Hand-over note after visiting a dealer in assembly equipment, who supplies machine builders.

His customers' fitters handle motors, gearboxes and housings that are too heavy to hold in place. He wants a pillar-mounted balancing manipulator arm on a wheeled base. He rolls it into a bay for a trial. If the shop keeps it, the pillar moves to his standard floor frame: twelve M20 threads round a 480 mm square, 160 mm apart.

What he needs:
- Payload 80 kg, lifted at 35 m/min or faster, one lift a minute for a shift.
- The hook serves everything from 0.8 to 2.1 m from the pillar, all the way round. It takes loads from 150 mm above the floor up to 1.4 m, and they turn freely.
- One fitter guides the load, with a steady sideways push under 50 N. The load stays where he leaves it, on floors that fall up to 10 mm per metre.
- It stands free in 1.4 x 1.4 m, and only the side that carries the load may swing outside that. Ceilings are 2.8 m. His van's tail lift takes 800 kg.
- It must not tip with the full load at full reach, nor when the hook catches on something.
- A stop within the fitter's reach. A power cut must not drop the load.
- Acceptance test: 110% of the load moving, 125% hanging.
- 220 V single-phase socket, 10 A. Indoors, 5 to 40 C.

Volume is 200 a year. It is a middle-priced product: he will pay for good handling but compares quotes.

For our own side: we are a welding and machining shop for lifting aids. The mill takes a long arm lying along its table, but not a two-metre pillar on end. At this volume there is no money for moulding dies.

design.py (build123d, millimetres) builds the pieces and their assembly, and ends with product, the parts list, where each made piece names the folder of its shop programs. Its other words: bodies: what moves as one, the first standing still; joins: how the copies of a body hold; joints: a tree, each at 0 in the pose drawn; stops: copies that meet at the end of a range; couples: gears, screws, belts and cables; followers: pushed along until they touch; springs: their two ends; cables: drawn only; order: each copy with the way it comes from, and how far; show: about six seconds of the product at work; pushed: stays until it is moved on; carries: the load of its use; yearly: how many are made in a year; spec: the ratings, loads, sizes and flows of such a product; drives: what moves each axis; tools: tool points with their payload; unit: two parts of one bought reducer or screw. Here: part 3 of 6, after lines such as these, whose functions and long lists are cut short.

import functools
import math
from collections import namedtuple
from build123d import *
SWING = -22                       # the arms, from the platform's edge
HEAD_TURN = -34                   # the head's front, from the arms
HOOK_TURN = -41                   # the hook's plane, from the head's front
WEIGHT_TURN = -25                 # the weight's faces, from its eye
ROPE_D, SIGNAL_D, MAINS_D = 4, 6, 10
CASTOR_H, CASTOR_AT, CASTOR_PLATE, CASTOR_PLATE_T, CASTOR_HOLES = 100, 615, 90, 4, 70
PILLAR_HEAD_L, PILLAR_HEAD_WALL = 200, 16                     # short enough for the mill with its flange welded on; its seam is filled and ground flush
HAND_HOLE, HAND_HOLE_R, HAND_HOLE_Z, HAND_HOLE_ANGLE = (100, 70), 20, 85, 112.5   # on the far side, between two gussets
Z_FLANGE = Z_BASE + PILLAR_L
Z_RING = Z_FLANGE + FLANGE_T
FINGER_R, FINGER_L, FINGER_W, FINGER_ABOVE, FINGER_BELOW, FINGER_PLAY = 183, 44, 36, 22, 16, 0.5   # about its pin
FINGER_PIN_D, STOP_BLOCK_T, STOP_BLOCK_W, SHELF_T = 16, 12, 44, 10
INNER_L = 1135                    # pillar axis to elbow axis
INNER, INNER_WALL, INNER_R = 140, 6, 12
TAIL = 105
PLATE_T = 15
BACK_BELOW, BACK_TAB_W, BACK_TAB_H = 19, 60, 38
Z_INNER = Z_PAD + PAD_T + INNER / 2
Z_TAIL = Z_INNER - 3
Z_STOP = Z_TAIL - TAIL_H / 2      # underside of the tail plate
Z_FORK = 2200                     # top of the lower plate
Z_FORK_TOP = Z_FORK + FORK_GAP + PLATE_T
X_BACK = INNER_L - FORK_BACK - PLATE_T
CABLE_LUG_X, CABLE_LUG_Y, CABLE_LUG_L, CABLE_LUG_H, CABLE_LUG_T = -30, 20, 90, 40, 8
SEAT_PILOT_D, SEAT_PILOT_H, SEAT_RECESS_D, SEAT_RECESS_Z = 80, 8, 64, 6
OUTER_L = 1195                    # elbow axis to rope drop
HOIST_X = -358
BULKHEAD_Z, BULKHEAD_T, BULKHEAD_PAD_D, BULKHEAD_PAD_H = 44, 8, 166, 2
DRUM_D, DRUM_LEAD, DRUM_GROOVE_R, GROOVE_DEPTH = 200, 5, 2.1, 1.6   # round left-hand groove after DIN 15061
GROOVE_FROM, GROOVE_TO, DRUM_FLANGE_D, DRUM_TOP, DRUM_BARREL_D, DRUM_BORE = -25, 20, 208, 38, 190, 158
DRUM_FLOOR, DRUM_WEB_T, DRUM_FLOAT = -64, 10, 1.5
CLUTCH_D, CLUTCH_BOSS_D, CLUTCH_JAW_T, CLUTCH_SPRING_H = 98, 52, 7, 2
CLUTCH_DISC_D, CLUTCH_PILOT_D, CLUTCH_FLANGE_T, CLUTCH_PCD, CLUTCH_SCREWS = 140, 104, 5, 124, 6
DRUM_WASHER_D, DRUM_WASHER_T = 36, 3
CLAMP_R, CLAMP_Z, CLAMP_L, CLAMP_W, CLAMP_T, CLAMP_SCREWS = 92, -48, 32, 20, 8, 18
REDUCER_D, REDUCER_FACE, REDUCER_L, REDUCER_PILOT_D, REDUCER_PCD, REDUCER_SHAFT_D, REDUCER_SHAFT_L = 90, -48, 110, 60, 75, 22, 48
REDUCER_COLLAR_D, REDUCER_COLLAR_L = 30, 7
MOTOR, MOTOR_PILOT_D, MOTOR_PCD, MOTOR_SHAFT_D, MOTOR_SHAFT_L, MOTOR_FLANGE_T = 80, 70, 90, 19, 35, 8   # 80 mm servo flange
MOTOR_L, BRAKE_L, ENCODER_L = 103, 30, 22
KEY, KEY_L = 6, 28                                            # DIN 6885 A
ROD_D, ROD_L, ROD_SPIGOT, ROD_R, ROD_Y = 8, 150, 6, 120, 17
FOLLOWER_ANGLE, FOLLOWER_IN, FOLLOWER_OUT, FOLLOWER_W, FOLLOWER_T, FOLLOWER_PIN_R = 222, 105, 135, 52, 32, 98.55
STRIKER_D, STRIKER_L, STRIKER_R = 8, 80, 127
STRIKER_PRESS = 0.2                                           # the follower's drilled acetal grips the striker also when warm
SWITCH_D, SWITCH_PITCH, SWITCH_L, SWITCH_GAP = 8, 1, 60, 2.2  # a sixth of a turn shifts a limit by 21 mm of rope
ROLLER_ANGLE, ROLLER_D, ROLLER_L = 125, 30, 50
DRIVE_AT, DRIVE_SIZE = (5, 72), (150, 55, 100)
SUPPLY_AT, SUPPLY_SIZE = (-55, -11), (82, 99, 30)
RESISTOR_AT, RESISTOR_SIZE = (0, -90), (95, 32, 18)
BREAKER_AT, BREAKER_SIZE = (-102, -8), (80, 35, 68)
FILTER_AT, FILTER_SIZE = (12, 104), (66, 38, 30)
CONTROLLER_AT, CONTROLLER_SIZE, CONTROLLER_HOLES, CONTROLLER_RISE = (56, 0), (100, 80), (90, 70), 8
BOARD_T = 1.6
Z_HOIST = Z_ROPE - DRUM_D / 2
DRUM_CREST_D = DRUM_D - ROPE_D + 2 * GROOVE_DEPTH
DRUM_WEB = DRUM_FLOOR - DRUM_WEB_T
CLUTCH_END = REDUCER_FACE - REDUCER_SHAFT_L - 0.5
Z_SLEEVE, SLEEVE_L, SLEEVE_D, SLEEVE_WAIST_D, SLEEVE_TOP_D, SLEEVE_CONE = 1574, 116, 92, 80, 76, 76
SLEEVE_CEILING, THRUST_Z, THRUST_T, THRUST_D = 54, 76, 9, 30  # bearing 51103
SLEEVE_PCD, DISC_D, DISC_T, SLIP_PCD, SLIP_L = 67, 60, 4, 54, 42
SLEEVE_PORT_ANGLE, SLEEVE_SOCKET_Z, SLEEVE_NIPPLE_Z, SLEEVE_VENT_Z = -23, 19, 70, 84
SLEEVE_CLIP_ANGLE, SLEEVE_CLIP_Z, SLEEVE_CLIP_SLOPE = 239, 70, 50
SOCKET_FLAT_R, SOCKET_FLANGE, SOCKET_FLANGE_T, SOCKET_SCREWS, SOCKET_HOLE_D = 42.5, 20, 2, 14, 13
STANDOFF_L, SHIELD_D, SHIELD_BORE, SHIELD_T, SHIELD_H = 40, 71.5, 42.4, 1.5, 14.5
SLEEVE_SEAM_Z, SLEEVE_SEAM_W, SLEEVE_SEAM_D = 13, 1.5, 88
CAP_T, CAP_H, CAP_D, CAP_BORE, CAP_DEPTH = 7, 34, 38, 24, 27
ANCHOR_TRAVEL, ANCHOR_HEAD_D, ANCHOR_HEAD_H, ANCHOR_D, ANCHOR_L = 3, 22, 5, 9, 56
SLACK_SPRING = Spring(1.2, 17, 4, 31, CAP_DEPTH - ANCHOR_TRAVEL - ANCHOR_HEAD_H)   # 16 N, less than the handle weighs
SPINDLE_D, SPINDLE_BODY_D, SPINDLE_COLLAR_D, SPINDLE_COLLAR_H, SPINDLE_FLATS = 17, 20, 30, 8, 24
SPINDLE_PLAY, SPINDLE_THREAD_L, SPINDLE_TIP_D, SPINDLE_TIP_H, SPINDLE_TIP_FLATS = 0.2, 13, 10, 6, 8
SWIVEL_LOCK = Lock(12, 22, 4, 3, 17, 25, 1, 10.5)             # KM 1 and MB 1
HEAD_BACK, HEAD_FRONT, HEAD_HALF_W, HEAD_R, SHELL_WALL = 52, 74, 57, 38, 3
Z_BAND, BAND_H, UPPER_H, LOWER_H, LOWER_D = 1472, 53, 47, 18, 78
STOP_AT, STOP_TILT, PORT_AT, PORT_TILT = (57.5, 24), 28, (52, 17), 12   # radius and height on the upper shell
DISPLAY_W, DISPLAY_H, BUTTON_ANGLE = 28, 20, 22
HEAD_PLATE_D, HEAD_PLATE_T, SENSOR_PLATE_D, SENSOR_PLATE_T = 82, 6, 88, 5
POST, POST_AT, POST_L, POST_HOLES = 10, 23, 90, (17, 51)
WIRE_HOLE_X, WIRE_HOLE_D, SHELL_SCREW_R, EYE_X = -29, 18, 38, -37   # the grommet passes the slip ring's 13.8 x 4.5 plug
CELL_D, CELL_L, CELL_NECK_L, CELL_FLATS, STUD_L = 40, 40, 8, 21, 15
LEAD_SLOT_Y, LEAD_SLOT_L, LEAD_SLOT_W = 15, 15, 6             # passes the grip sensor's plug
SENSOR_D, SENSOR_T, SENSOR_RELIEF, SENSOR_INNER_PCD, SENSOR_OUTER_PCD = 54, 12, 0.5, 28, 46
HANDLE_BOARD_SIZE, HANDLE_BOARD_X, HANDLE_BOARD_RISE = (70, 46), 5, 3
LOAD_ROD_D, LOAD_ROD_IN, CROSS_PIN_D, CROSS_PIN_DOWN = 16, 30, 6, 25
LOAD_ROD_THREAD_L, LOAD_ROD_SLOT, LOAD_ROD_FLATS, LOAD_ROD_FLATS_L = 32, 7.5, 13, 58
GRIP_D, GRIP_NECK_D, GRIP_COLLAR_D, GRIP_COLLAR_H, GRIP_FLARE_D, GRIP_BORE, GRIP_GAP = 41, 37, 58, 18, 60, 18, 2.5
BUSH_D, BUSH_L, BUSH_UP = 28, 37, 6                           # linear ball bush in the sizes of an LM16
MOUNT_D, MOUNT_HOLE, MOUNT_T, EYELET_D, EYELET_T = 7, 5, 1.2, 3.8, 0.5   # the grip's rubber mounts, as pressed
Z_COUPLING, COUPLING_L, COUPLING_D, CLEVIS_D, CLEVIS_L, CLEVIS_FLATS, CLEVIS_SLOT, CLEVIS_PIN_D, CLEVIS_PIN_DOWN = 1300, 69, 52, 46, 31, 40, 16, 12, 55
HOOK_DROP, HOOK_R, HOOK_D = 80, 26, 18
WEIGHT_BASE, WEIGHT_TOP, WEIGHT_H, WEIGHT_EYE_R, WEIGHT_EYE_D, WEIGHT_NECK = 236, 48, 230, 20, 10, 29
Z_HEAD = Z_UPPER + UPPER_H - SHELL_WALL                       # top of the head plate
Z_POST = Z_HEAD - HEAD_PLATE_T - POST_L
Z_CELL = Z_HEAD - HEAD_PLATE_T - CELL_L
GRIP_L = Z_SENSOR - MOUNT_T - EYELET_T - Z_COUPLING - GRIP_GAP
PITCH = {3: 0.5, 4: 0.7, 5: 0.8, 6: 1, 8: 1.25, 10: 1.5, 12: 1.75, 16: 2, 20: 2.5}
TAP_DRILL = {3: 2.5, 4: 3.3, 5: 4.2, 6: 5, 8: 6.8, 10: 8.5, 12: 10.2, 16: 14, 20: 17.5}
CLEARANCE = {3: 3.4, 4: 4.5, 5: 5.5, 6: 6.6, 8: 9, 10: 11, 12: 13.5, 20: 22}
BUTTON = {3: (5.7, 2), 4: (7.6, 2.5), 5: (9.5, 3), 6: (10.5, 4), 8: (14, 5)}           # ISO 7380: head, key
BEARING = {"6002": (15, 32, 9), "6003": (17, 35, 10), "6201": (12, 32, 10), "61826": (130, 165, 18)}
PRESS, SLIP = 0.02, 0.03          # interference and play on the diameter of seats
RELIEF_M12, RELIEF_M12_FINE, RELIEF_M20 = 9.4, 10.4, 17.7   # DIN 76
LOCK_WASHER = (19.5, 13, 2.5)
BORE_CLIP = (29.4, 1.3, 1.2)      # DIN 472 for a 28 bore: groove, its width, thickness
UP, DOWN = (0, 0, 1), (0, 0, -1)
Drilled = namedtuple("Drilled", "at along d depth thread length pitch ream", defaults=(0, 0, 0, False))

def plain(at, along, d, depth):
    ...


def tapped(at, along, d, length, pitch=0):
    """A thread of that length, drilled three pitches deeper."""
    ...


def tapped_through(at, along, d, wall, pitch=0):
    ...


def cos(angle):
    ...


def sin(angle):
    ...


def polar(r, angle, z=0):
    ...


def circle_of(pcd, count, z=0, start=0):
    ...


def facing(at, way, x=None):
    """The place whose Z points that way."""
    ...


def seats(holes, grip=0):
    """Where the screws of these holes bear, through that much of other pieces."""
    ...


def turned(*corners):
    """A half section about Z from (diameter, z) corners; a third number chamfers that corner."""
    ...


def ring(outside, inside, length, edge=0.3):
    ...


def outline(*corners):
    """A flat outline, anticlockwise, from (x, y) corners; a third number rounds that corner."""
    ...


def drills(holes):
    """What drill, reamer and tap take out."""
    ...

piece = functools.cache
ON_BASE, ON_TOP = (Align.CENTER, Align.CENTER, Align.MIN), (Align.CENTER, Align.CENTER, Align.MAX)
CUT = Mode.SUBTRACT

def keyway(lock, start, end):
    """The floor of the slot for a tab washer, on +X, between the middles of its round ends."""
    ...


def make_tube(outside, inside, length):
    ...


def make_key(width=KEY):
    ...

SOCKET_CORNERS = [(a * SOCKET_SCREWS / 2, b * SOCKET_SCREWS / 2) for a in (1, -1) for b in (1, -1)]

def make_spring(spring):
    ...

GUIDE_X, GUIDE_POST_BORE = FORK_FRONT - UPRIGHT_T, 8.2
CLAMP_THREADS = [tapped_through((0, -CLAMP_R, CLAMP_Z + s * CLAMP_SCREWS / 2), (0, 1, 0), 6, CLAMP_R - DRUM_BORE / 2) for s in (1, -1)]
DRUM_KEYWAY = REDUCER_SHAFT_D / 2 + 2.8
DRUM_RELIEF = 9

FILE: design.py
CLUTCH_THREADS = [tapped_through(p, UP, 6, DRUM_WEB_T) for p in circle_of(CLUTCH_PCD, CLUTCH_SCREWS, DRUM_WEB)]


# The drum has two supports. Its web is screwed to the slip clutch on the reducer's shaft, which locates it; its open end runs on a bearing that floats on the carrier.
@piece
def drum_blank(track=DRUM_CREST_D):
    _, seat, width = BEARING["61826"]
    seat = seat - PRESS
    with BuildPart() as drum:
        revolve(turned((CLUTCH_PILOT_D, DRUM_WEB, 0.5), (DRUM_BARREL_D, DRUM_WEB, 2),
                       (DRUM_BARREL_D, GROOVE_FROM), (track, GROOVE_FROM), (track, GROOVE_TO), (DRUM_D - 6, GROOVE_TO), (DRUM_D - 6, GROOVE_TO + DRUM_RELIEF),
                       (DRUM_FLANGE_D, GROOVE_TO + DRUM_RELIEF), (DRUM_FLANGE_D, DRUM_TOP, 0.5), (seat, DRUM_TOP, 1), (seat, DRUM_TOP - width), (DRUM_BORE, DRUM_TOP - width),
                       (DRUM_BORE, DRUM_FLOOR), (CLUTCH_PILOT_D, DRUM_FLOOR)), Axis.Z)
    return drum.part


@piece
def make_drum():
    section = Plane.YZ * Pos((DRUM_D - ROPE_D) / 2 + DRUM_GROOVE_R, 0) * Circle(DRUM_GROOVE_R)
    turn = Solid.sweep(section.face(), Edge.make_helix(DRUM_LEAD, DRUM_LEAD, DRUM_D / 2, lefthand=True).rotate(Axis.Z, 90), is_frenet=True)
    with BuildPart() as drum:
        add(drum_blank())
        for z in range(GROOVE_FROM - DRUM_LEAD, GROOVE_TO + DRUM_LEAD, DRUM_LEAD):
            add(Pos(0, 0, z) * turn, mode=CUT)
        with Locations((0, -CLAMP_R, CLAMP_Z)):
            Box(DRUM_D, 10, CLAMP_L + 2, align=(Align.CENTER, Align.MAX, Align.CENTER), mode=CUT)
        add(drills(CLAMP_THREADS + CLUTCH_THREADS), mode=CUT)
    return drum.part


# The clutch lies between the rope and everything that can stop it suddenly: rotor, brake and gearing. It holds 135 % of the rated load,
# and slips under the 1230 N that lift the rear castors at the rope's worst slant. The limit switches follow the drum itself; after a slip the upper one sets the height again.
CLUTCH_NEAR, CLUTCH_FAR = DRUM_FLOOR - CLUTCH_JAW_T, DRUM_WEB - CLUTCH_FLANGE_T


@piece
def make_clutch_hub():
    """Hub, both linings, pressure plate, disc spring and locked setting nut."""
    plate = CLUTCH_FAR - CLUTCH_JAW_T
    with BuildPart() as hub:
        revolve(turned((REDUCER_SHAFT_D, CLUTCH_END, 0.5), (CLUTCH_BOSS_D, CLUTCH_END, 1), (CLUTCH_BOSS_D, plate - CLUTCH_SPRING_H), (CLUTCH_D, plate), (CLUTCH_D, CLUTCH_FAR),
                       (CLUTCH_BOSS_D, CLUTCH_FAR), (CLUTCH_BOSS_D, CLUTCH_NEAR), (CLUTCH_D, CLUTCH_NEAR), (CLUTCH_D, DRUM_FLOOR, 0.5), (REDUCER_SHAFT_D, DRUM_FLOOR, 0.6)), Axis.Z)
        with Locations((0, 0, DRUM_FLOOR)):
            Box(DRUM_KEYWAY, KEY, REDUCER_SHAFT_L, align=(Align.MIN, Align.CENTER, Align.MAX), mode=CUT)
    return hub.part


@piece
def make_clutch_disc():
    bore, pilot = CLUTCH_BOSS_D + SLIP, CLUTCH_PILOT_D - SLIP
    with BuildPart() as disc:
        revolve(turned((bore, CLUTCH_FAR), (CLUTCH_DISC_D, CLUTCH_FAR, 0.5), (CLUTCH_DISC_D, DRUM_WEB), (pilot, DRUM_WEB), (pilot, CLUTCH_NEAR, 0.5), (bore, CLUTCH_NEAR)), Axis.Z)
        with PolarLocations(CLUTCH_PCD / 2, CLUTCH_SCREWS):
            Cylinder(CLEARANCE[6] / 2, -2 * CLUTCH_END, mode=CUT)
    return disc.part


DRUM_SPACER_L = REDUCER_FACE - REDUCER_COLLAR_L - DRUM_FLOOR


@piece
def make_drum_spacer():
    with BuildPart() as spacer:
        revolve(ring(REDUCER_COLLAR_D, REDUCER_SHAFT_D + 0.2, DRUM_SPACER_L), Axis.Z)
    return spacer.part


def make_drum_washer():
    return make_tube(DRUM_WASHER_D, CLEARANCE[8], DRUM_WASHER_T)


CLAMP_HOLES = [plain((s * CLAMP_SCREWS / 2, 0, 0), UP, CLEARANCE[6], CLAMP_T + 1) for s in (1, -1)]
CLAMP_GROOVE = ROPE_D - 0.4  # shallower than the rope, which it squeezes


@piece
def make_rope_clamp():
    with BuildPart() as clamp:
        Box(CLAMP_L, CLAMP_W, CLAMP_T, align=ON_BASE)
        Box(ROPE_D, CLAMP_W, CLAMP_GROOVE, align=ON_BASE, mode=CUT)
        add(drills(CLAMP_HOLES), mode=CUT)
    return clamp.part


REDUCER_THREADS = [tapped(p, UP, 6, 14) for p in circle_of(REDUCER_PCD, 4, 0, 45)]
MOTOR_THREADS = [tapped(p, DOWN, 6, 14) for p in circle_of(MOTOR_PCD, 4, REDUCER_L, 45)]
SHAFT_THREAD = [tapped((0, 0, -REDUCER_SHAFT_L), UP, 8, 19)]  # DIN 332 DS
REDUCER_KEY_Z = DRUM_FLOOR - 2 - KEY_L / 2 - REDUCER_FACE
MOTOR_KEY_Z = 2 + KEY_L / 2 - MOTOR_SHAFT_L


@piece
def make_reducer_case():
    pilot = REDUCER_PILOT_D - PRESS
    with BuildPart() as case:
        revolve(turned((0, -3), (pilot, -3, 0.5), (pilot, 0), (REDUCER_D, 0, 1), (REDUCER_D, REDUCER_L - 25), (0, REDUCER_L - 25)), Axis.Z)
        with BuildSketch(Plane.XY.offset(REDUCER_L)):
            Rectangle(MOTOR, MOTOR)
            Circle(53, mode=Mode.INTERSECT)
        extrude(amount=-25)
        revolve(turned((0, -3), (30.1, -3), (30.1, 21.5), (65, 21.5), (65, 66.5), (36.1, 66.5), (36.1, REDUCER_L - 4), (MOTOR_PILOT_D, REDUCER_L - 4),
                       (MOTOR_PILOT_D, REDUCER_L), (0, REDUCER_L)), Axis.Z, mode=CUT)
        add(drills(REDUCER_THREADS + MOTOR_THREADS), mode=CUT)
    return case.part


@piece
def make_reducer_output():
    shaft = REDUCER_SHAFT_D - PRESS
    with BuildPart() as output:
        revolve(turned((0, -REDUCER_SHAFT_L), (shaft, -REDUCER_SHAFT_L, 1), (shaft, -REDUCER_COLLAR_L), (REDUCER_COLLAR_D, -REDUCER_COLLAR_L),
                       (REDUCER_COLLAR_D, 22), (64, 22), (64, 44), (0, 44)), Axis.Z)
        add(drills(SHAFT_THREAD), mode=CUT)
        add(Pos(DRUM_KEYWAY - 0.3 - KEY, 0, REDUCER_KEY_Z) * make_key(KEY - PRESS), mode=CUT)
    return output.part


MOTOR_KEYWAY = MOTOR_SHAFT_D / 2 + 2.8


@piece
def make_reducer_input():
    top, floor = REDUCER_L - 5, REDUCER_L - MOTOR_SHAFT_L
    with BuildPart() as hub:
        revolve(turned((0, 44.5), (64, 44.5), (64, 66), (36, 66), (36, top), (MOTOR_SHAFT_D, top, 0.5), (MOTOR_SHAFT_D, floor), (0, floor)), Axis.Z)
        with Locations((0, 0, floor)):
            Box(MOTOR_KEYWAY, KEY, MOTOR_SHAFT_L, align=(Align.MIN, Align.CENTER, Align.MIN), mode=CUT)
    return hub.part


@piece
def motor_section():
    """The motor's square, with a channel down each corner for the screws."""
    with BuildSketch() as section:
        Rectangle(MOTOR, MOTOR)
        with PolarLocations(MOTOR_PCD / 2 + 6, 4, 45):
            Circle(13, mode=CUT)
    return section.sketch

@piece
def make_motor_stator():
    pilot = MOTOR_PILOT_D - PRESS
    with BuildPart() as stator:
        with BuildSketch():
            Rectangle(MOTOR, MOTOR)
            Circle(53, mode=Mode.INTERSECT)
            with PolarLocations(MOTOR_PCD / 2, 4, 45):
                Circle(CLEARANCE[6] / 2, mode=CUT)
        extrude(amount=MOTOR_FLANGE_T)
        extrude(Pos(0, 0, MOTOR_FLANGE_T) * motor_section(), MOTOR_L - MOTOR_FLANGE_T)
        Cylinder(pilot / 2, 3, align=ON_TOP)
        with Locations((-8, MOTOR / 2, MOTOR_L - 22)):  # power plug
            Box(24, 14, 20, align=(Align.CENTER, Align.MIN, Align.CENTER))
        revolve(turned((0, -3), (20.1, -3), (20.1, 16), (45, 16), (45, MOTOR_L - 14), (15.1, MOTOR_L - 14), (15.1, MOTOR_L), (0, MOTOR_L)), Axis.Z, mode=CUT)
    return stator.part


@piece
def make_motor_rotor():
    """Shaft, magnets, the brake's friction disc and the encoder's stub."""
    shaft, disc, end = MOTOR_SHAFT_D - PRESS, MOTOR_L + 20, MOTOR_L + BRAKE_L + 12
    with BuildPart() as rotor:
        revolve(turned((0, -MOTOR_SHAFT_L), (shaft, -MOTOR_SHAFT_L, 0.5), (shaft, -3), (20, -3), (20, 16.5), (44, 16.5), (44, MOTOR_L - 14.5), (15, MOTOR_L - 14.5),
                       (15, disc), (56, disc), (56, disc + 4), (9, disc + 4), (9, end), (0, end)), Axis.Z)
        add(Pos(MOTOR_KEYWAY - 0.3 - KEY, 0, MOTOR_KEY_Z) * make_key(KEY - PRESS), mode=CUT)
    return rotor.part


@piece
def make_motor_brake():
    with BuildPart() as brake:
        extrude(motor_section(), BRAKE_L)
        with Locations((-8, MOTOR / 2, BRAKE_L / 2)):  # brake plug
            Box(16, 10, 14, align=(Align.CENTER, Align.MIN, Align.CENTER))
        revolve(turned((0, 0), (16, 0), (16, 19.8), (58, 19.8), (58, 24.2), (10, 24.2), (10, BRAKE_L), (0, BRAKE_L)), Axis.Z, mode=CUT)
    return brake.part


@piece
def make_motor_encoder():
    with BuildPart() as encoder:
        revolve(turned((10, 0), (68, 0), (66, ENCODER_L, 3), (0, ENCODER_L), (0, 13), (10, 13)), Axis.Z)
        with Locations((0, -30, 10)):  # encoder plug
            Box(18, 16, 14, align=(Align.CENTER, Align.MAX, Align.CENTER))
    return encoder.part


# ================================================================ A3: rope keeping and travel limits
ROD_SPIGOT_L = BULKHEAD_T - 0.5


@piece
def make_guide_rod():
    """Pressed into the bulkhead, up to its shoulder on z = 0."""
    spigot = ROD_SPIGOT + PRESS / 2
    with BuildPart() as rod:
        revolve(turned((0, -ROD_L), (ROD_D, -ROD_L, 1), (ROD_D, 0), (spigot, 0), (spigot, ROD_SPIGOT_L, 0.5), (0, ROD_SPIGOT_L)), Axis.Z)
    return rod.part


ROLLER_Z = (GROOVE_FROM + GROOVE_TO - ROLLER_L) / 2
ROLLER_CLIP = (7, 14, 0.9)  # DIN 6799: groove, outside, thickness
ROLLER_CLIPS = (ROLLER_Z - 0.3 - ROLLER_CLIP[2], ROLLER_Z + ROLLER_L + 0.3)


@piece
def make_roller_axle():
    groove, _, t = ROLLER_CLIP
    with BuildPart() as axle:
        add(make_guide_rod())
        for z in ROLLER_CLIPS:
            low, high = z - BULKHEAD_Z - 0.025, z - BULKHEAD_Z + t + 0.025
            revolve(turned((groove, low), (ROD_D + 1, low), (ROD_D + 1, high), (groove, high)), Axis.Z, mode=CUT)
    return axle.part


@piece
def make_pressure_roller():
    with BuildPart() as roller:
        revolve(ring(ROLLER_D, ROD_D + 0.2, ROLLER_L, 0.5), Axis.Z)
    return roller.part


# The follower runs dry: with bores 32 long and its pin 21 from the rods, it would need a friction of 0.75 to lock.
FOLLOWER_BORES = [plain((ROD_R, s * ROD_Y, FOLLOWER_T / 2), DOWN, ROD_D + 0.2, FOLLOWER_T + 1) for s in (1, -1)]
STRIKER_HOLE = [plain((STRIKER_R, 0, FOLLOWER_T / 2), DOWN, STRIKER_D - STRIKER_PRESS, FOLLOWER_T + 1)]
FOLLOWER_PIN_L = 20
FOLLOWER_PIN_HOLE = [plain((FOLLOWER_IN, 0, 0), (1, 0, 0), 2.9, FOLLOWER_PIN_R + FOLLOWER_PIN_L - FOLLOWER_IN)]


@piece
def make_follower():
    with BuildPart() as follower:
        with Locations((FOLLOWER_IN, 0, 0)):
            Box(FOLLOWER_OUT - FOLLOWER_IN, FOLLOWER_W, FOLLOWER_T, align=(Align.MIN, Align.CENTER, Align.CENTER))
        add(drills(FOLLOWER_BORES + STRIKER_HOLE + FOLLOWER_PIN_HOLE), mode=CUT)
    return follower.part


@piece
def make_limit_switch():
    """Its face, on z = 0, senses an end of the steel striker. It is screwed in, set and locked from under a cover, with the rope on."""
    with BuildPart() as switch:
        revolve(turned((0, 0), (SWITCH_D, 0, 0.6), (SWITCH_D, SWITCH_L - 5), (6, SWITCH_L - 5), (5, SWITCH_L), (0, SWITCH_L)), Axis.Z)
    return switch.part


# ================================================================ A3: electrics
FEET_T = 2


@piece
def boxed(size):
    """The case of a bought electric part, with a screw foot at each end."""
    length, width, height = size
    with BuildPart() as case:
        with BuildSketch():
            RectangleRounded(length + 22, 14, 3)
            with GridLocations(length + 12, 0, 2, 1):
                Circle(CLEARANCE[4] / 2, mode=CUT)
        extrude(amount=FEET_T)
        with BuildSketch():
            RectangleRounded(length, width, 2)
        extrude(amount=height)
    return case.part


@piece
def make_servo_drive():
    length, width, height = DRIVE_SIZE
    with BuildPart() as drive:
        add(boxed(DRIVE_SIZE))
        with Locations((0, -width / 2, height * 0.4)):  # heat sink
            with GridLocations(10, 0, 13, 1):
                Box(6, 24, height * 0.6, mode=CUT)
        with Locations((0, width / 2, height - 12)):  # terminals: mains, resistor, motor, encoder, control
            with GridLocations(27, 0, 5, 1):
                Box(20, 8, 14)
    return drive.part


@piece
def make_power_supply():
    length, width, height = SUPPLY_SIZE
    with BuildPart() as supply:
        add(boxed(SUPPLY_SIZE))
        with Locations((0, width / 2 - 7, height)):  # terminal strip
            Box(50, 14, 24, mode=CUT)
        with Locations((0, -8, height)):
            with GridLocations(8, 0, 8, 1):
                Box(3, 56, 2, mode=CUT)
    return supply.part


@piece
def make_braking_resistor():
    length, width, height = RESISTOR_SIZE
    with BuildPart() as resistor:
        add(boxed(RESISTOR_SIZE))
        with Locations((0, 0, height)):
            with GridLocations(0, 6, 1, 4):
                Box(length, 3, 6, mode=CUT)
    return resistor.part


@piece
def make_breaker():
    length, width, height = BREAKER_SIZE
    with BuildPart() as breaker:
        add(boxed(BREAKER_SIZE))
        with Locations((length / 2, 0, height), (-length / 2, 0, height)):
            Box(35, width, 36, mode=CUT)
        with Locations((4, 0, height)):  # toggle
            Box(8, width - 6, 9, align=ON_BASE)
    return breaker.part


def make_mains_filter():
    return boxed(FILTER_SIZE)


TERMINALS_H = 10


@piece
def make_filter_terminals():
    with BuildPart() as block:
        Box(FILTER_SIZE[0] - 4, FILTER_SIZE[1] - 6, TERMINALS_H, align=ON_BASE)
        with Locations((0, 0, 2)):
            Box(24, FILTER_SIZE[1], TERMINALS_H, align=ON_BASE, mode=CUT)
    return block.part


@piece
def make_earth_lug():
    with BuildPart() as lug:
        with BuildSketch():
            Circle(5)
            Rectangle(16, 5, align=(Align.MIN, Align.CENTER))
            Circle(CLEARANCE[5] / 2, mode=CUT)
        extrude(amount=1)
        with Locations((12, 0, 0)):
            Box(8, 5, 5, align=ON_BASE)
    return lug.part


@piece
def make_board(size, holes):
    with BuildPart() as board:
        with BuildSketch():
            RectangleRounded(*size, 2)
            with Locations(*holes):
                Circle(1.6, mode=CUT)
        extrude(amount=BOARD_T)
    return board.part


CONTROLLER_MOUNTS = tuple((a * CONTROLLER_HOLES[0] / 2, b * CONTROLLER_HOLES[1] / 2) for a in (1, -1) for b in (1, -1))


def make_controller_board():
    return make_board(CONTROLLER_SIZE, CONTROLLER_MOUNTS)


COUPLER_L, MAINS_PLUG_T = 92, 22


@piece
def make_mains_plug():
    """Lies flat; the lead enters at the origin, along X."""
    with BuildPart() as plug:
        extrude(outline((0, -7), (22, -8), (32, -18, 4), (52, -18, 2), (52, 18, 2), (32, 18, 4), (22, 8), (0, 7)), MAINS_PLUG_T / 2, both=True)
        with Locations((52, -8, -4), (52, 8, -4), (52, 0, 5)):
            Box(18, 1.5, 6.4, align=(Align.MIN, Align.CENTER, Align.CENTER))
    return plug.part


@piece
def make_mains_coupler():
    with BuildPart() as coupler:
        revolve(turned((0, 0), (16, 0), (24, 8), (28, 8), (28, 34), (31, 34, 1), (31, 58, 1), (28, 58), (28, COUPLER_L - 8), (24, COUPLER_L - 8), (16, COUPLER_L), (0, COUPLER_L)), Axis.Z)
    return coupler.part


# ================================================================ A4: swivel
def sleeve_d(z):
    return SLEEVE_D - (SLEEVE_D - SLEEVE_WAIST_D) * z / SLEEVE_CONE


def on_sleeve(z, angle=SLEEVE_PORT_ANGLE):
    """A point on the sleeve's cone, and the way into its wall there."""
    lean = math.degrees(math.atan((SLEEVE_D - SLEEVE_WAIST_D) / 2 / SLEEVE_CONE))
    return polar(sleeve_d(z) / 2, angle, z), -polar(cos(lean), angle, sin(lean))


CAP_THREADS = [tapped(p, DOWN, 4, 11) for p in circle_of(SLEEVE_PCD, 6, SLEEVE_L)]
SLIP_THREADS = [tapped(p, UP, 3, 6.5) for p in circle_of(SLIP_PCD, 3, SLEEVE_CEILING, 30)]
SOCKET_FLAT = facing(polar(SOCKET_FLAT_R, SLEEVE_PORT_ANGLE, SLEEVE_SOCKET_Z), polar(1, SLEEVE_PORT_ANGLE), polar(1, SLEEVE_PORT_ANGLE - 90))
SOCKET_FLAT_H = SOCKET_FLANGE + 1
SOCKET_HOLE = [plain(SOCKET_FLAT.position, polar(-1, SLEEVE_PORT_ANGLE), SOCKET_HOLE_D, 9)]
SOCKET_THREADS = [tapped_through((SOCKET_FLAT * Pos(p)).position, polar(-1, SLEEVE_PORT_ANGLE), 3, 7.5) for p in SOCKET_CORNERS]
SLEEVE_CLIP = [tapped(*on_sleeve(SLEEVE_CLIP_Z, SLEEVE_CLIP_ANGLE), 4, 8)]
SLEEVE_NIPPLE = [Drilled(*on_sleeve(SLEEVE_NIPPLE_Z), TAP_DRILL[6], 29, 6, 7, PITCH[6])]
SLEEVE_VENT = [tapped_through(polar(SLEEVE_TOP_D / 2, SLEEVE_PORT_ANGLE, SLEEVE_VENT_Z), polar(-1, SLEEVE_PORT_ANGLE), 4, 10)]  # lets spent grease out
SLACK_WIRE_AT, SLACK_WAY_D = (0, 24.5), 6.6  # passes the switch's plug
SLEEVE_WAY = [plain((*SLACK_WIRE_AT, THRUST_Z + 3), DOWN, SLACK_WAY_D, THRUST_Z + 4 - SLEEVE_CEILING)]
SLEEVE_HOLES = CAP_THREADS + SLIP_THREADS + SLEEVE_CLIP + SLEEVE_NIPPLE + SLEEVE_VENT + SLEEVE_WAY


@piece
def make_swivel_sleeve():
    _, seat, width = BEARING["6003"]
    seat, floor = seat - PRESS, THRUST_Z + 3
    with BuildPart() as sleeve:
        revolve(turned((78, 0), (SLEEVE_D, 0), (SLEEVE_WAIST_D, SLEEVE_CONE), (SLEEVE_TOP_D, SLEEVE_CONE + 2), (SLEEVE_TOP_D, SLEEVE_L, 0.5), (DISC_D + 0.3, SLEEVE_L),
                       (DISC_D + 0.3, SLEEVE_L - DISC_T), (56, SLEEVE_L - DISC_T), (56, floor), (THRUST_D + 0.2, floor, 0.5), (THRUST_D + 0.2, THRUST_Z), (24, THRUST_Z),
                       (24, SLEEVE_CEILING + width), (seat, SLEEVE_CEILING + width), (seat, SLEEVE_CEILING, 0.5), (72, SLEEVE_CEILING), (72, 7), (78, 4)), Axis.Z)
        with Locations((0, 0, SLEEVE_SEAM_Z)):
            add(make_tube(SLEEVE_D + 2, SLEEVE_SEAM_D, SLEEVE_SEAM_W), mode=CUT)
        with Locations(SOCKET_FLAT):
            Box(SLEEVE_D, SOCKET_FLAT_H, 10, align=ON_BASE, mode=CUT)
        add(drills(SLEEVE_HOLES + SOCKET_HOLE + SOCKET_THREADS), mode=CUT)
    return sleeve.part


CAP_HOLES = [plain(p, DOWN, CLEARANCE[4], CAP_T + 1) for p in circle_of(SLEEVE_PCD, 6, CAP_T)]


@piece
def make_swivel_cap():
    with BuildPart() as cap:
        revolve(turned((CAP_BORE, 0, 0.5), (SLEEVE_TOP_D, 0, 0.3), (SLEEVE_TOP_D, CAP_T, 0.5), (CAP_D + 14, CAP_T), (CAP_D, CAP_H, 2), (ANCHOR_D + 0.2, CAP_H, 0.5),
                       (ANCHOR_D + 0.2, CAP_DEPTH), (CAP_BORE, CAP_DEPTH)), Axis.Z)
        add(drills(CAP_HOLES), mode=CUT)
    return cap.part


@piece
def make_rope_anchor():
    """Swaged on the rope; its collar bears on the cap, its head carries the spring."""
    collar = CAP_DEPTH - ANCHOR_TRAVEL
    with BuildPart() as anchor:
        revolve(turned((0, 0), (ANCHOR_HEAD_D, 0, 0.5), (ANCHOR_HEAD_D, ANCHOR_HEAD_H), (13.5, ANCHOR_HEAD_H), (13.5, collar), (ANCHOR_D, collar), (ANCHOR_D, ANCHOR_L, 1),
                       (ROPE_D, ANCHOR_L), (ROPE_D, 3), (0, 3)), Axis.Z)
    return anchor.part


def make_slack_spring():
    return make_spring(SLACK_SPRING)


DISC_THREADS = [tapped_through((0, s * 15, 0), UP, 3, DISC_T) for s in (1, -1)]
SLACK_SWITCH_T = 5


@piece
def make_stop_disc():
    with BuildPart() as disc:
        Cylinder(DISC_D / 2, DISC_T, align=ON_BASE)
        Hole(5)
        add(drills(DISC_THREADS), mode=CUT)
    return disc.part


@piece
def make_slack_switch():
    with BuildPart() as switch:
        with BuildSketch():
            RectangleRounded(12, 38, 2)
            with Locations(*[(0, h.at.Y) for h in DISC_THREADS]):
                Circle(CLEARANCE[3] / 2, mode=CUT)
        extrude(amount=-SLACK_SWITCH_T)
        Cylinder(4, DISC_T - 0.5, align=ON_BASE)
    return switch.part


# The nut is torqued, over its washers, on a shoulder that leaves the bearings their end play; the flats on the tip take the torque.
# A tab washer, keyed to the spindle, locks it: its tab is bent up with a punch from the sleeve's open top.
Z_SPINDLE = Z_HEAD + LOCK_WASHER[2]
SPINDLE_SHOULDER = Z_SLEEVE + SLEEVE_CEILING - SPINDLE_PLAY - Z_SPINDLE
SPINDLE_NUT = Z_SLEEVE + THRUST_Z + THRUST_T - Z_SPINDLE
SPINDLE_STUD, SPINDLE_RELIEF = LOCK_WASHER[2] + HEAD_PLATE_T + STUD_L, 2
SPINDLE_TIP = SPINDLE_NUT + SPINDLE_THREAD_L
SPINDLE_KEYWAY_FLOOR = keyway(SWIVEL_LOCK, SPINDLE_NUT + SPINDLE_RELIEF, SPINDLE_TIP + SPINDLE_TIP_H)


@piece
def make_spindle():
    seat, body, relief, top = SPINDLE_D - 0.01, SPINDLE_BODY_D - SLIP, SPINDLE_NUT + SPINDLE_RELIEF, SPINDLE_TIP + SPINDLE_TIP_H
    with BuildPart() as spindle:
        revolve(turned((0, -SPINDLE_STUD), (12, -SPINDLE_STUD, 1.2), (12, 0), (SPINDLE_COLLAR_D, 0), (SPINDLE_COLLAR_D, SPINDLE_COLLAR_H, 0.5), (body, SPINDLE_COLLAR_H),
                       (body, SPINDLE_SHOULDER, 0.5), (seat, SPINDLE_SHOULDER), (seat, SPINDLE_NUT, 0.3), (RELIEF_M12_FINE, SPINDLE_NUT), (RELIEF_M12_FINE, relief), (12, relief),
                       (12, SPINDLE_TIP - 1), (SPINDLE_TIP_D, SPINDLE_TIP), (SPINDLE_TIP_D, top, 0.5), (0, top)), Axis.Z)
        for flats, z, height in ((SPINDLE_FLATS, 0, SPINDLE_COLLAR_H), (SPINDLE_TIP_FLATS, SPINDLE_TIP, SPINDLE_TIP_H)):
            with Locations((0, flats / 2 + 3, z), (0, -flats / 2 - 3, z)):
                Box(SPINDLE_COLLAR_D, 6, height, align=ON_BASE, mode=CUT)
        extrude(SPINDLE_KEYWAY_FLOOR, SPINDLE_D / 2, mode=CUT)
    return spindle.part


@piece
def make_thrust_race():
    """The housing washer with its balls and cage."""
    with BuildPart() as race:
        revolve(turned((SPINDLE_D + 1, 0), (THRUST_D, 0, 0.3), (THRUST_D, 2.8), (THRUST_D - 2, 2.8), (THRUST_D - 2, 6.2), (SPINDLE_D + 1, 6.2)), Axis.Z)
    return race.part


def make_thrust_washer():
    return make_tube(THRUST_D, SPINDLE_D, THRUST_T - 6.2)


SLIP_FLANGE_T, SLIP_SET_Z = 3, 15
SLIP_SET = [Drilled(polar(14.7, SLEEVE_PORT_ANGLE, SLIP_SET_Z - SLEEVE_CEILING), polar(-1, SLEEVE_PORT_ANGLE), 3, 5, 3, 4.8, PITCH[3])]


@piece
def make_slip_ring_stator():
    with BuildPart() as stator:
        revolve(turned((30, 9 - SLIP_L), (42, 9 - SLIP_L, 1), (42, -SLIP_FLANGE_T), (62, -SLIP_FLANGE_T), (62, 0), (30, 0)), Axis.Z)
        with Locations(*[(h.at.X, h.at.Y) for h in SLIP_THREADS]):
            Hole(CLEARANCE[3] / 2)
        with Locations(SLACK_WIRE_AT):
            Hole(SLACK_WAY_D / 2)
    return stator.part


@piece
def make_slip_ring_rotor():
    with BuildPart() as rotor:
        revolve(turned((SPINDLE_BODY_D, -SLIP_L - 1), (29.4, -SLIP_L - 1), (29.4, -2), (SPINDLE_BODY_D, -2)), Axis.Z)
        with Locations(*seats(SLIP_SET)):
            Cylinder(1.5, 6, align=ON_TOP, mode=CUT)
    return rotor.part


SHIELD_Z = SLEEVE_CEILING - SLIP_FLANGE_T - STANDOFF_L - SHIELD_T
SHIELD_HOLES = [plain((h.at.X, h.at.Y, 0), UP, CLEARANCE[3], SHIELD_T + 1) for h in SLIP_THREADS]
SHIELD_KEY_HOLE = [plain(polar(SHIELD_BORE / 2 + SHIELD_T, SLEEVE_PORT_ANGLE, SLIP_SET_Z - SHIELD_Z), polar(-1, SLEEVE_PORT_ANGLE), 5, SHIELD_T + 1)]


@piece
def make_lead_shield():
    """It closes the room round the slip ring's stator: the fixed leads and their slack lie above it, the rotor's lead turns below."""
    neck = SHIELD_BORE + 2 * SHIELD_T
    with BuildPart() as shield:
        revolve(turned((SHIELD_BORE, 0, 0.5), (SHIELD_D, 0), (SHIELD_D, SHIELD_T), (neck, SHIELD_T), (neck, SHIELD_H), (SHIELD_BORE, SHIELD_H, 0.5)), Axis.Z)
        add(drills(SHIELD_HOLES + SHIELD_KEY_HOLE), mode=CUT)
    return shield.part


# ================================================================ head
POSTS = [(a * POST_AT, b * POST_AT) for b in (1, -1) for a in (1, -1)]
HEAD_PLATE_HOLES = [plain((*p, 0), UP, CLEARANCE[4], HEAD_PLATE_T + 1) for p in POSTS]
ROOF_THREADS = [tapped_through((0, s * POST_AT, HEAD_PLATE_T), DOWN, 3, HEAD_PLATE_T) for s in (1, -1)]
POST_SCREW_HOLES = [plain((*p, 0), UP, CLEARANCE[4], SENSOR_PLATE_T + 1) for p in POSTS]


@piece
def make_head_plate():
    with BuildPart() as plate:
        with BuildSketch():
            Circle(HEAD_PLATE_D / 2)
            for angle, root in ((0, 25), (-90, 30)):  # the stop button and the side socket pass here
                with Locations(Rot(0, 0, angle) * Pos(root + 15, 0)):
                    RectangleRounded(30, 26, 4, mode=CUT)
            Circle(6.25, mode=CUT)
            with Locations((WIRE_HOLE_X, 0)):
                Circle(WIRE_HOLE_D / 2, mode=CUT)
        extrude(amount=HEAD_PLATE_T)
        add(drills(HEAD_PLATE_HOLES + ROOF_THREADS), mode=CUT)
    return plate.part


@piece
def make_grommet():
    bore, flange = WIRE_HOLE_D - 3, WIRE_HOLE_D + 3
    with BuildPart() as grommet:
        revolve(turned((bore, -1.5, 0.5), (flange, -1.5), (flange, 0), (WIRE_HOLE_D, 0), (WIRE_HOLE_D, HEAD_PLATE_T, 0.5), (bore, HEAD_PLATE_T, 0.5)), Axis.Z)
    return grommet.part


POST_THREADS = [tapped((0, 0, 0), UP, 4, 9), tapped((0, 0, POST_L), DOWN, 4, 12)]
POST_BOARD_THREADS = [tapped_through((0, POST / 2, z), (0, -1, 0), 3, POST) for z in POST_HOLES]


@piece
def make_head_post():
    with BuildPart() as post:
        Box(POST, POST, POST_L, align=ON_BASE)
        add(drills(POST_THREADS + POST_BOARD_THREADS), mode=CUT)
    return post.part


SHELL_THREADS = [tapped_through(polar(SHELL_SCREW_R, a), UP, 3, SENSOR_PLATE_T) for a in (0, 90, 270)]
EYE_THREAD = [tapped_through((EYE_X, 0, 0), UP, 6, SENSOR_PLATE_T)]
SENSOR_PLATE_HOLES = [plain(p, DOWN, CLEARANCE[3], SENSOR_PLATE_T + 1) for p in circle_of(SENSOR_OUTER_PCD, 4, SENSOR_PLATE_T)]


@piece
def make_sensor_plate():
    """The load rod's flats slide in its hole, so that a twist between grip and hook passes neither the load cell nor its threads."""
    with BuildPart() as plate:
        with BuildSketch():
            Circle(SENSOR_PLATE_D / 2)
            with BuildSketch(mode=CUT):
                Circle(LOAD_ROD_D / 2 + 0.5)
                Rectangle(2 * LOAD_ROD_D, LOAD_ROD_FLATS + 0.5, rotation=HOOK_TURN, mode=Mode.INTERSECT)
            with Locations((0, LEAD_SLOT_Y)):
                SlotOverall(LEAD_SLOT_L, LEAD_SLOT_W, mode=CUT)
        extrude(amount=SENSOR_PLATE_T)
        add(drills(POST_SCREW_HOLES + SHELL_THREADS + EYE_THREAD + SENSOR_PLATE_HOLES), mode=CUT)
    return plate.part


@piece
def make_lead_grommet():
    wall = 1
    with BuildPart() as grommet:
        with BuildSketch():
            SlotOverall(LEAD_SLOT_L + 2 * wall, LEAD_SLOT_W + 2 * wall)
        extrude(amount=wall)
        with BuildSketch():
            SlotOverall(LEAD_SLOT_L, LEAD_SLOT_W)
        extrude(amount=-SENSOR_PLATE_T)
        with BuildSketch(Plane.XY.offset(wall)):
            SlotOverall(LEAD_SLOT_L - 2 * wall, LEAD_SLOT_W - 2 * wall)
        extrude(amount=-SENSOR_PLATE_T - wall, mode=CUT)
    return grommet.part


CELL_THREADS = [Drilled(Vector(0, 0, z), Vector(way), 12, STUD_L + 3, 12, STUD_L + 3, PITCH[12]) for z, way in ((0, UP), (CELL_L, DOWN))]


@piece
def make_load_cell():
    with BuildPart() as cell:
        revolve(turned((12, 0), (24, 0), (24, CELL_NECK_L), (CELL_D, CELL_NECK_L, 1), (CELL_D, CELL_L - 3, 1), (32, CELL_L - 3), (32, CELL_L), (12, CELL_L), (12, CELL_L - STUD_L - 3),
                       (0, CELL_L - STUD_L - 3), (0, STUD_L + 3), (12, STUD_L + 3)), Axis.Z)
        with GridLocations(0, CELL_FLATS + 4, 1, 2):
            Box(CELL_D, 4, CELL_NECK_L, align=ON_BASE, mode=CUT)
    return cell.part


SENSOR_THREADS = [tapped(p, DOWN, 3, 7) for p in circle_of(SENSOR_OUTER_PCD, 4, SENSOR_T)]
SENSOR_SEAT = 7


@piece
def make_grip_sensor():
    """Its outer ring hangs from the sensor plate; its inner ring, on a thin web, carries the grip."""
    with BuildPart() as sensor:
        revolve(turned((GRIP_BORE, 0), (35, 0), (35, 5), (39, 5), (39, SENSOR_RELIEF), (SENSOR_D, SENSOR_RELIEF), (SENSOR_D, SENSOR_T), (39, SENSOR_T), (39, SENSOR_SEAT), (GRIP_BORE, SENSOR_SEAT)), Axis.Z)
        with PolarLocations(SENSOR_INNER_PCD / 2, 4, 45):
            Hole(MOUNT_HOLE / 2)
        add(drills(SENSOR_THREADS), mode=CUT)
    return sensor.part


# The grip is located once. At its top it hangs on the sensor by four rubber mounts, which pass the hand's push and pull but let it lean;
# at its foot a self-aligning ball bush leads it on the rod. A side push of 70 N so drags it by 0.3 N.
MOUNT_L = SENSOR_SEAT + 2 * MOUNT_T


@piece
def make_grip_mount():
    with BuildPart() as mount:
        revolve(turned((EYELET_D, 0), (MOUNT_D, 0, 0.3), (MOUNT_D, MOUNT_T), (MOUNT_HOLE, MOUNT_T), (MOUNT_HOLE, MOUNT_L - MOUNT_T), (MOUNT_D, MOUNT_L - MOUNT_T),
                       (MOUNT_D, MOUNT_L, 0.3), (EYELET_D, MOUNT_L)), Axis.Z)
    return mount.part


@piece
def make_mount_eyelet():
    """The screw is drawn up on it, and squeezes the rubber no further."""
    with BuildPart() as eyelet:
        revolve(turned((3.1, 0), (MOUNT_D, 0), (MOUNT_D, EYELET_T), (EYELET_D, EYELET_T), (EYELET_D, EYELET_T + MOUNT_L), (3.1, EYELET_T + MOUNT_L)), Axis.Z)
    return eyelet.part


@piece
def make_photo_sensor():
    with BuildPart() as sensor:
        revolve(turned((0, -13), (6, -13, 0.5), (6, 14, 0.5), (0, 14)), Axis.Z)
    return sensor.part


LOAD_ROD_L, ROD_SLOT_W = Z_CELL - Z_COUPLING + LOAD_ROD_IN, CROSS_PIN_D + 0.2


@piece
def make_load_rod():
    """The cross pin finds the slot at every half turn of the coupling, which sets the gap under the grip to within 0.5."""
    with BuildPart() as rod:
        revolve(turned((0, 0), (LOAD_ROD_D, 0, 1.4), (LOAD_ROD_D, LOAD_ROD_L), (RELIEF_M12, LOAD_ROD_L), (RELIEF_M12, LOAD_ROD_L + 3),
                       (12, LOAD_ROD_L + 3), (12, LOAD_ROD_L + STUD_L, 1.2), (0, LOAD_ROD_L + STUD_L)), Axis.Z)
        with Locations(*[(0, s * (LOAD_ROD_FLATS / 2 + 2), LOAD_ROD_L) for s in (1, -1)]):
            Box(LOAD_ROD_D, 4, LOAD_ROD_FLATS_L, align=ON_TOP, mode=CUT)
        with BuildSketch(Plane.XZ):
            SlotCenterToCenter(2 * LOAD_ROD_SLOT, ROD_SLOT_W, rotation=90)
        extrude(amount=LOAD_ROD_D, both=True, mode=CUT)
    return rod.part


GRIP_THREADS = [tapped(p, DOWN, 3, 11) for p in circle_of(SENSOR_INNER_PCD, 4, GRIP_L, 45)]
GRIP_FLARE_H = 10
GRIP_SEAT_D, GRIP_SEAT_L, GRIP_GROOVE_Z = BUSH_D + SLIP, BUSH_UP + BUSH_L + 0.1, BUSH_UP - BORE_CLIP[2]


@piece
def make_grip():
    collar, seat = GRIP_L - GRIP_COLLAR_H, GRIP_SEAT_D
    with BuildPart() as grip:
        with BuildSketch(Plane.XZ) as section:
            with BuildLine():
                Polyline((GRIP_NECK_D / 2, GRIP_FLARE_H + 7), (GRIP_FLARE_D / 2, GRIP_FLARE_H), (GRIP_FLARE_D / 2, 4), (GRIP_FLARE_D / 2 - 4, 0), (seat / 2 + 0.5, 0), (seat / 2, 0.5),
                         (seat / 2, GRIP_SEAT_L), (GRIP_BORE / 2, GRIP_SEAT_L), (GRIP_BORE / 2, GRIP_L), (GRIP_COLLAR_D / 2, GRIP_L), (GRIP_COLLAR_D / 2, collar + 2),
                         (GRIP_COLLAR_D / 2 - 2, collar), (GRIP_NECK_D / 2, collar - 4))
                ThreePointArc((GRIP_NECK_D / 2, collar - 4), (GRIP_D / 2, (collar + GRIP_FLARE_H + 3) / 2), (GRIP_NECK_D / 2, GRIP_FLARE_H + 7))
            make_face()
            fillet(section.vertices().filter_by(lambda v: abs(v.X - GRIP_NECK_D / 2) < 0.01), 6)
        revolve(axis=Axis.Z)
        with Locations((0, 0, GRIP_GROOVE_Z)):
            Cylinder(BORE_CLIP[0] / 2, BORE_CLIP[1], align=ON_BASE, mode=CUT)
        add(drills(GRIP_THREADS), mode=CUT)
    return grip.part


def head_section(inset, z, front=HEAD_FRONT, back=HEAD_BACK, half=HEAD_HALF_W, r=HEAD_R):
    x0, x1, y = inset - back, front - inset, half - inset
    return Pos(0, 0, z) * outline((x0, -y, r - inset), (x1, -y, r - inset), (x1, y, r - inset), (x0, y, r - inset))


BAND_BORE, SHELL_EDGE, SHELL_LIP = 4.5, 2.5, 4
NECK = dict(front=SLEEVE_D / 2 + 0.5, back=SLEEVE_D / 2, half=SLEEVE_D / 2, r=SLEEVE_D / 2 - 2)
WAIST = dict(front=57, back=47.5, half=49.5, r=39)
CHIN = dict(front=LOWER_D / 2 + 3, back=LOWER_D / 2 + 3, half=LOWER_D / 2 + 3, r=LOWER_D / 2)
STOP_PLACE = facing((STOP_AT[0], 0, STOP_AT[1]), (cos(STOP_TILT), 0, sin(STOP_TILT)), (0, 1, 0))
PORT_PLACE = facing((0, -PORT_AT[0], PORT_AT[1]), (0, -cos(PORT_TILT), sin(PORT_TILT)), (1, 0, 0))
BOSS_T = 6


def shell_lip(z):
    """The ring that steps into the band."""
    return head_section(BAND_BORE + 0.3, z) - head_section(BAND_BORE + 2.8, z)


@piece
def make_upper_shell():
    with BuildPart() as shell:
        loft([head_section(SHELL_EDGE, 0), head_section(0, UPPER_H / 2, **WAIST), head_section(0, UPPER_H, **NECK)])
        loft([head_section(BAND_BORE + 2.8, 0), head_section(SHELL_WALL + 0.3, UPPER_H / 2, **WAIST), head_section(SHELL_WALL - 0.4, UPPER_H - SHELL_WALL, **NECK)], mode=CUT)
        extrude(LIPS[-1], SHELL_LIP, dir=UP)
        with Locations(STOP_PLACE, PORT_PLACE):
            Cylinder(12.5, BOSS_T, align=ON_TOP)
            Cylinder(12.5, 4, align=ON_BASE, mode=CUT)
            Cylinder(8.2, 2 * BOSS_T + 6, mode=CUT)
            with Locations((0, 0, -BOSS_T)):
                Cylinder(12.5, 3, align=ON_TOP, mode=CUT)
        with BuildSketch(Plane.XY.offset(UPPER_H)):
            Circle(SPINDLE_COLLAR_D / 2 + 2)
            with Locations((WIRE_HOLE_X, 0)):
                Circle(WIRE_HOLE_D / 2)
            with Locations(*POSTS):  # the heads of the post screws stand free in the roof, and bear on the head plate
                Circle(BUTTON[4][0] / 2 + 0.7)
            with Locations(*[(h.at.X, h.at.Y) for h in ROOF_THREADS]):
                Circle(CLEARANCE[3] / 2)
        extrude(amount=-SHELL_WALL, mode=CUT)
    return shell.part


LIPS = {-1: shell_lip(-SHELL_LIP), 1: shell_lip(0)}
DISPLAY_PLACE = facing((HEAD_FRONT - 2, 0, BAND_H / 2), (1, 0, 0), (0, 1, 0))
BUTTON_PLACES = [facing(Vector(HEAD_FRONT - HEAD_R, s * (HEAD_HALF_W - HEAD_R), BAND_H / 2) + polar(HEAD_R - 1, s * BUTTON_ANGLE), polar(1, s * BUTTON_ANGLE), UP) for s in (1, -1)]
BUTTON_WALL = BAND_BORE - 1


@piece
def make_head_band():
    with BuildPart() as band:
        loft([head_section(inset, z) for inset, z in ((SHELL_EDGE, 0), (0, 6), (0, BAND_H - 6), (SHELL_EDGE, BAND_H))], ruled=True)
        extrude(head_section(BAND_BORE, 0), BAND_H, mode=CUT)
        with Locations(DISPLAY_PLACE):
            Box(DISPLAY_W + 6.6, DISPLAY_H + 6.6, 3, align=ON_BASE, mode=CUT)
            Box(DISPLAY_W + 0.5, DISPLAY_H + 0.5, 12, mode=CUT)
        with Locations(*BUTTON_PLACES):
            Cylinder(8, 2, align=ON_BASE, mode=CUT)
            Cylinder(6.2, 14, mode=CUT)
            with Locations((0, 0, -BUTTON_WALL)):
                Cylinder(9, 2, align=ON_TOP, mode=CUT)
    return band.part


SHELL_BOSS_TOP, SHELL_SCREW_GRIP = Z_POST - SENSOR_PLATE_T - Z_BAND, 5


@piece
def make_lower_shell():
    with BuildPart() as shell:
        loft([head_section(0, -LOWER_H, **CHIN), head_section(SHELL_EDGE, -3), head_section(SHELL_EDGE, 0)], ruled=True)
        loft([head_section(1.5, SHELL_WALL - LOWER_H, **CHIN), head_section(BAND_BORE + 2.8, -2), head_section(BAND_BORE + 2.8, 0)], ruled=True, mode=CUT)
        extrude(LIPS[1], SHELL_LIP, dir=UP)
        with Locations(*[(h.at.X, h.at.Y, SHELL_BOSS_TOP) for h in SHELL_THREADS]):
            Cylinder(5, SHELL_BOSS_TOP + LOWER_H - 1, align=ON_TOP)
            Hole(CLEARANCE[3] / 2)
            with Locations((0, 0, -SHELL_SCREW_GRIP)):
                Cylinder(3.1, LOWER_H, align=ON_TOP, mode=CUT)
        Hole(GRIP_FLARE_D / 2 + 0.6)
        with Locations((EYE_X, 0)):
            Hole(3.5)
    return shell.part


STOP_TAIL, BUTTON_TAIL, DISPLAY_TAIL = 24, 15, 9


@piece
def make_stop_button():
    with BuildPart() as button:
        revolve(turned((0, -STOP_TAIL), (15, -STOP_TAIL), (15, -12), (16, -12), (16, 0), (21, 0), (21, 3), (15, 4), (15, 7), (28, 8), (28, 16), (0, 16)), Axis.Z)
        fillet(button.edges().filter_by(GeomType.CIRCLE).sort_by(Axis.Z)[-1], 5)
    return button.part

@piece
def make_push_button():
    with BuildPart() as button:
        revolve(turned((0, -BUTTON_TAIL), (11, -BUTTON_TAIL), (11, -9), (12, -9), (12, 0), (14.5, 0), (14.5, 2, 0.6), (10, 2), (10, 3, 0.5), (0, 3)), Axis.Z)
    return button.part


@piece
def make_display():
    with BuildPart() as display:
        Box(DISPLAY_W + 6, DISPLAY_H + 6, 1.5, align=ON_BASE)
        Box(DISPLAY_W, DISPLAY_H, DISPLAY_TAIL, align=ON_TOP)
    return display.part


# The board's Y is up, and its parts face away from the posts.
HANDLE_BOARD_Z = sum(POST_HOLES) / 2
HANDLE_MOUNTS = tuple((HANDLE_BOARD_X - x, z - HANDLE_BOARD_Z) for x in (POST_AT, -POST_AT) for z in POST_HOLES)


def make_handle_board():
    return make_board(HANDLE_BOARD_SIZE, HANDLE_MOUNTS)


# ================================================================ coupling, hook and weight
COUPLING_HOLES = [plain((0, COUPLING_D / 2, -CROSS_PIN_DOWN), (0, -1, 0), CROSS_PIN_D, COUPLING_D + 1),
                  plain((0, CLEVIS_FLATS / 2, -CLEVIS_PIN_DOWN), (0, -1, 0), CLEVIS_PIN_D + 0.1, CLEVIS_FLATS + 1)]


@piece
def coupling_blank():
    step = CLEVIS_L - COUPLING_L
    with BuildPart() as blank:
        revolve(turned((TAP_DRILL[16], -COUPLING_L), (CLEVIS_D, -COUPLING_L, 3), (CLEVIS_D, step), (COUPLING_D, step, 1), (COUPLING_D, 0, 1), (TAP_DRILL[16], 0)), Axis.Z)
    return blank.part


@piece
def make_coupling():
    with BuildPart() as coupling:
        add(coupling_blank())
        with Locations((0, 0, -COUPLING_L)):
            Box(COUPLING_D, CLEVIS_SLOT, CLEVIS_L, align=ON_BASE, mode=CUT)
            with GridLocations(0, CLEVIS_FLATS + 10, 1, 2):
                Box(COUPLING_D, 10, CLEVIS_L, align=ON_BASE, mode=CUT)
        Cylinder(LOAD_ROD_D / 2, COUPLING_L - CLEVIS_L, align=ON_TOP, mode=CUT)
        add(drills(COUPLING_HOLES), mode=CUT)
    return coupling.part


PIN_CLIP = (9, 18.5, 1.1)  # DIN 6799: groove, outside, thickness
PIN_GROOVE = CLEVIS_FLATS + 0.3


@piece
def make_clevis_pin():
    groove, _, t = PIN_CLIP
    shank, low = CLEVIS_PIN_D - 0.05, -PIN_GROOVE - t - 0.05
    with BuildPart() as pin:
        revolve(turned((0, low - 3), (shank, low - 3, 1), (shank, low), (groove, low), (groove, -PIN_GROOVE), (shank, -PIN_GROOVE), (shank, 0), (17, 0), (17, 3, 0.5), (0, 3)), Axis.Z)
    return pin.part


@piece
def make_hook():
    """Forged eye hook; the pin's axis is Y."""
    bend, r = 24, HOOK_D / 2
    back = (HOOK_R * cos(135), HOOK_R * sin(135) - HOOK_DROP)
    knee = (-bend * (1 - cos(45)), back[1] - back[0] - bend * (1 - cos(45)))
    neck = knee[1] + bend * sin(45)
    with BuildPart() as hook:
        with BuildLine(Plane.XZ) as spine:
            RadiusArc((0, neck), knee, bend)
            Line(knee, back)
            CenterArc((0, -HOOK_DROP), HOOK_R, 135, 225)
        with BuildSketch(Plane.XY.offset(neck)):
            Circle(r)
        sweep(path=spine.wire())
        revolve(turned((0, neck), (HOOK_D, neck), (13, -16), (13, -10), (0, -10)), Axis.Z)
        with Locations((HOOK_R, 0, -HOOK_DROP)):
            Cone(r, 4, 14, align=ON_BASE)
        Cylinder(13, CLEVIS_SLOT - 1, rotation=(90, 0, 0))
        Cylinder(CLEVIS_PIN_D / 2 + 0.2, CLEVIS_SLOT, rotation=(90, 0, 0), mode=CUT)
    return hook.part


@piece
def make_hook_latch():
    with BuildPart() as latch:
        extrude(Plane.XZ * outline((9.1, -40), (20.2, -66.5), (21.6, -66), (15, -33, 3), (9.1, -30)), 7, both=True)
        with Locations((12.2, 0, -35)):  # its rivet
            Cylinder(2.5, 17, rotation=(90, 0, 0))
    return latch.part


@piece
def make_test_weight():
    with BuildPart() as weight:
        Torus(WEIGHT_EYE_R, WEIGHT_EYE_D / 2, rotation=(0, 90, 0))
        revolve(turned((0, -WEIGHT_NECK), (28, -WEIGHT_NECK), (26, 1 - WEIGHT_EYE_R - WEIGHT_EYE_D / 2), (16, -WEIGHT_EYE_R), (0, -WEIGHT_EYE_R)), Axis.Z)
        with BuildPart() as pyramid:
            for side, z in ((WEIGHT_BASE, -WEIGHT_NECK - WEIGHT_H), (WEIGHT_TOP, -WEIGHT_NECK)):
                with BuildSketch(Plane.XY.offset(z)):
                    RectangleRounded(side, side, 3, rotation=WEIGHT_TURN)
            loft()
    return weight.part


# ================================================================ places
ARM = Rot(0, 0, SWING)
ELBOW = ARM * Pos(INNER_L, 0, 0)
HOIST = ARM * Pos(HOIST_X, 0, Z_HOIST) * Rot(90, 0, 0)
DROP = ELBOW * Pos(OUTER_L, 0, 0)
HANDLE = DROP * Rot(0, 0, HEAD_TURN)
HOOK = HANDLE * Rot(0, 0, HOOK_TURN)
FLIP = Rot(180, 0, 0)


def along_arm(x, y, z, t):
    """A plate that stands along the arm, centred on y."""
    return Pos(x, y + t / 2, z) * Rot(90, 0, 0)


def across_arm(x, z):
    return facing((x, 0, z), (1, 0, 0), (0, 1, 0))


DECK = Pos(0, 0, CASTOR_H)
PILLAR_HEAD = Pos(0, 0, Z_FLANGE - PILLAR_HEAD_L) * Rot(0, 0, HAND_HOLE_ANGLE)
RING = Pos(0, 0, Z_RING)
TAIL_PLATE = ARM * across_arm(-TAIL - PLATE_T, Z_TAIL)
SHELF = ARM * Rot(0, 0, 180) * Pos(0, 0, Z_STOP - SHELF_T)
FINGER = SHELF * Pos(FINGER_R, 0, -FINGER_ABOVE) * Rot(90, 0, 0)
FINGER_ENDS = [FINGER * side for side in (Pos(), Rot(0, 180, 0))]
BACK_PLATE = ARM * across_arm(X_BACK, Z_FORK - PLATE_T - BACK_BELOW)
CABLE_LUG = ARM * along_arm(CABLE_LUG_X, CABLE_LUG_Y, Z_INNER + INNER / 2, CABLE_LUG_T)
UPPER_PLATE = ELBOW * Pos(0, 0, Z_FORK_TOP - PLATE_T)
SEAT = ELBOW * Pos(0, 0, Z_FORK)
SEAT_RECESS = SEAT * Pos(0, 0, SEAT_RECESS_Z) * FLIP
UPRIGHT = ELBOW * across_arm(GUIDE_X, Z_FORK_TOP)
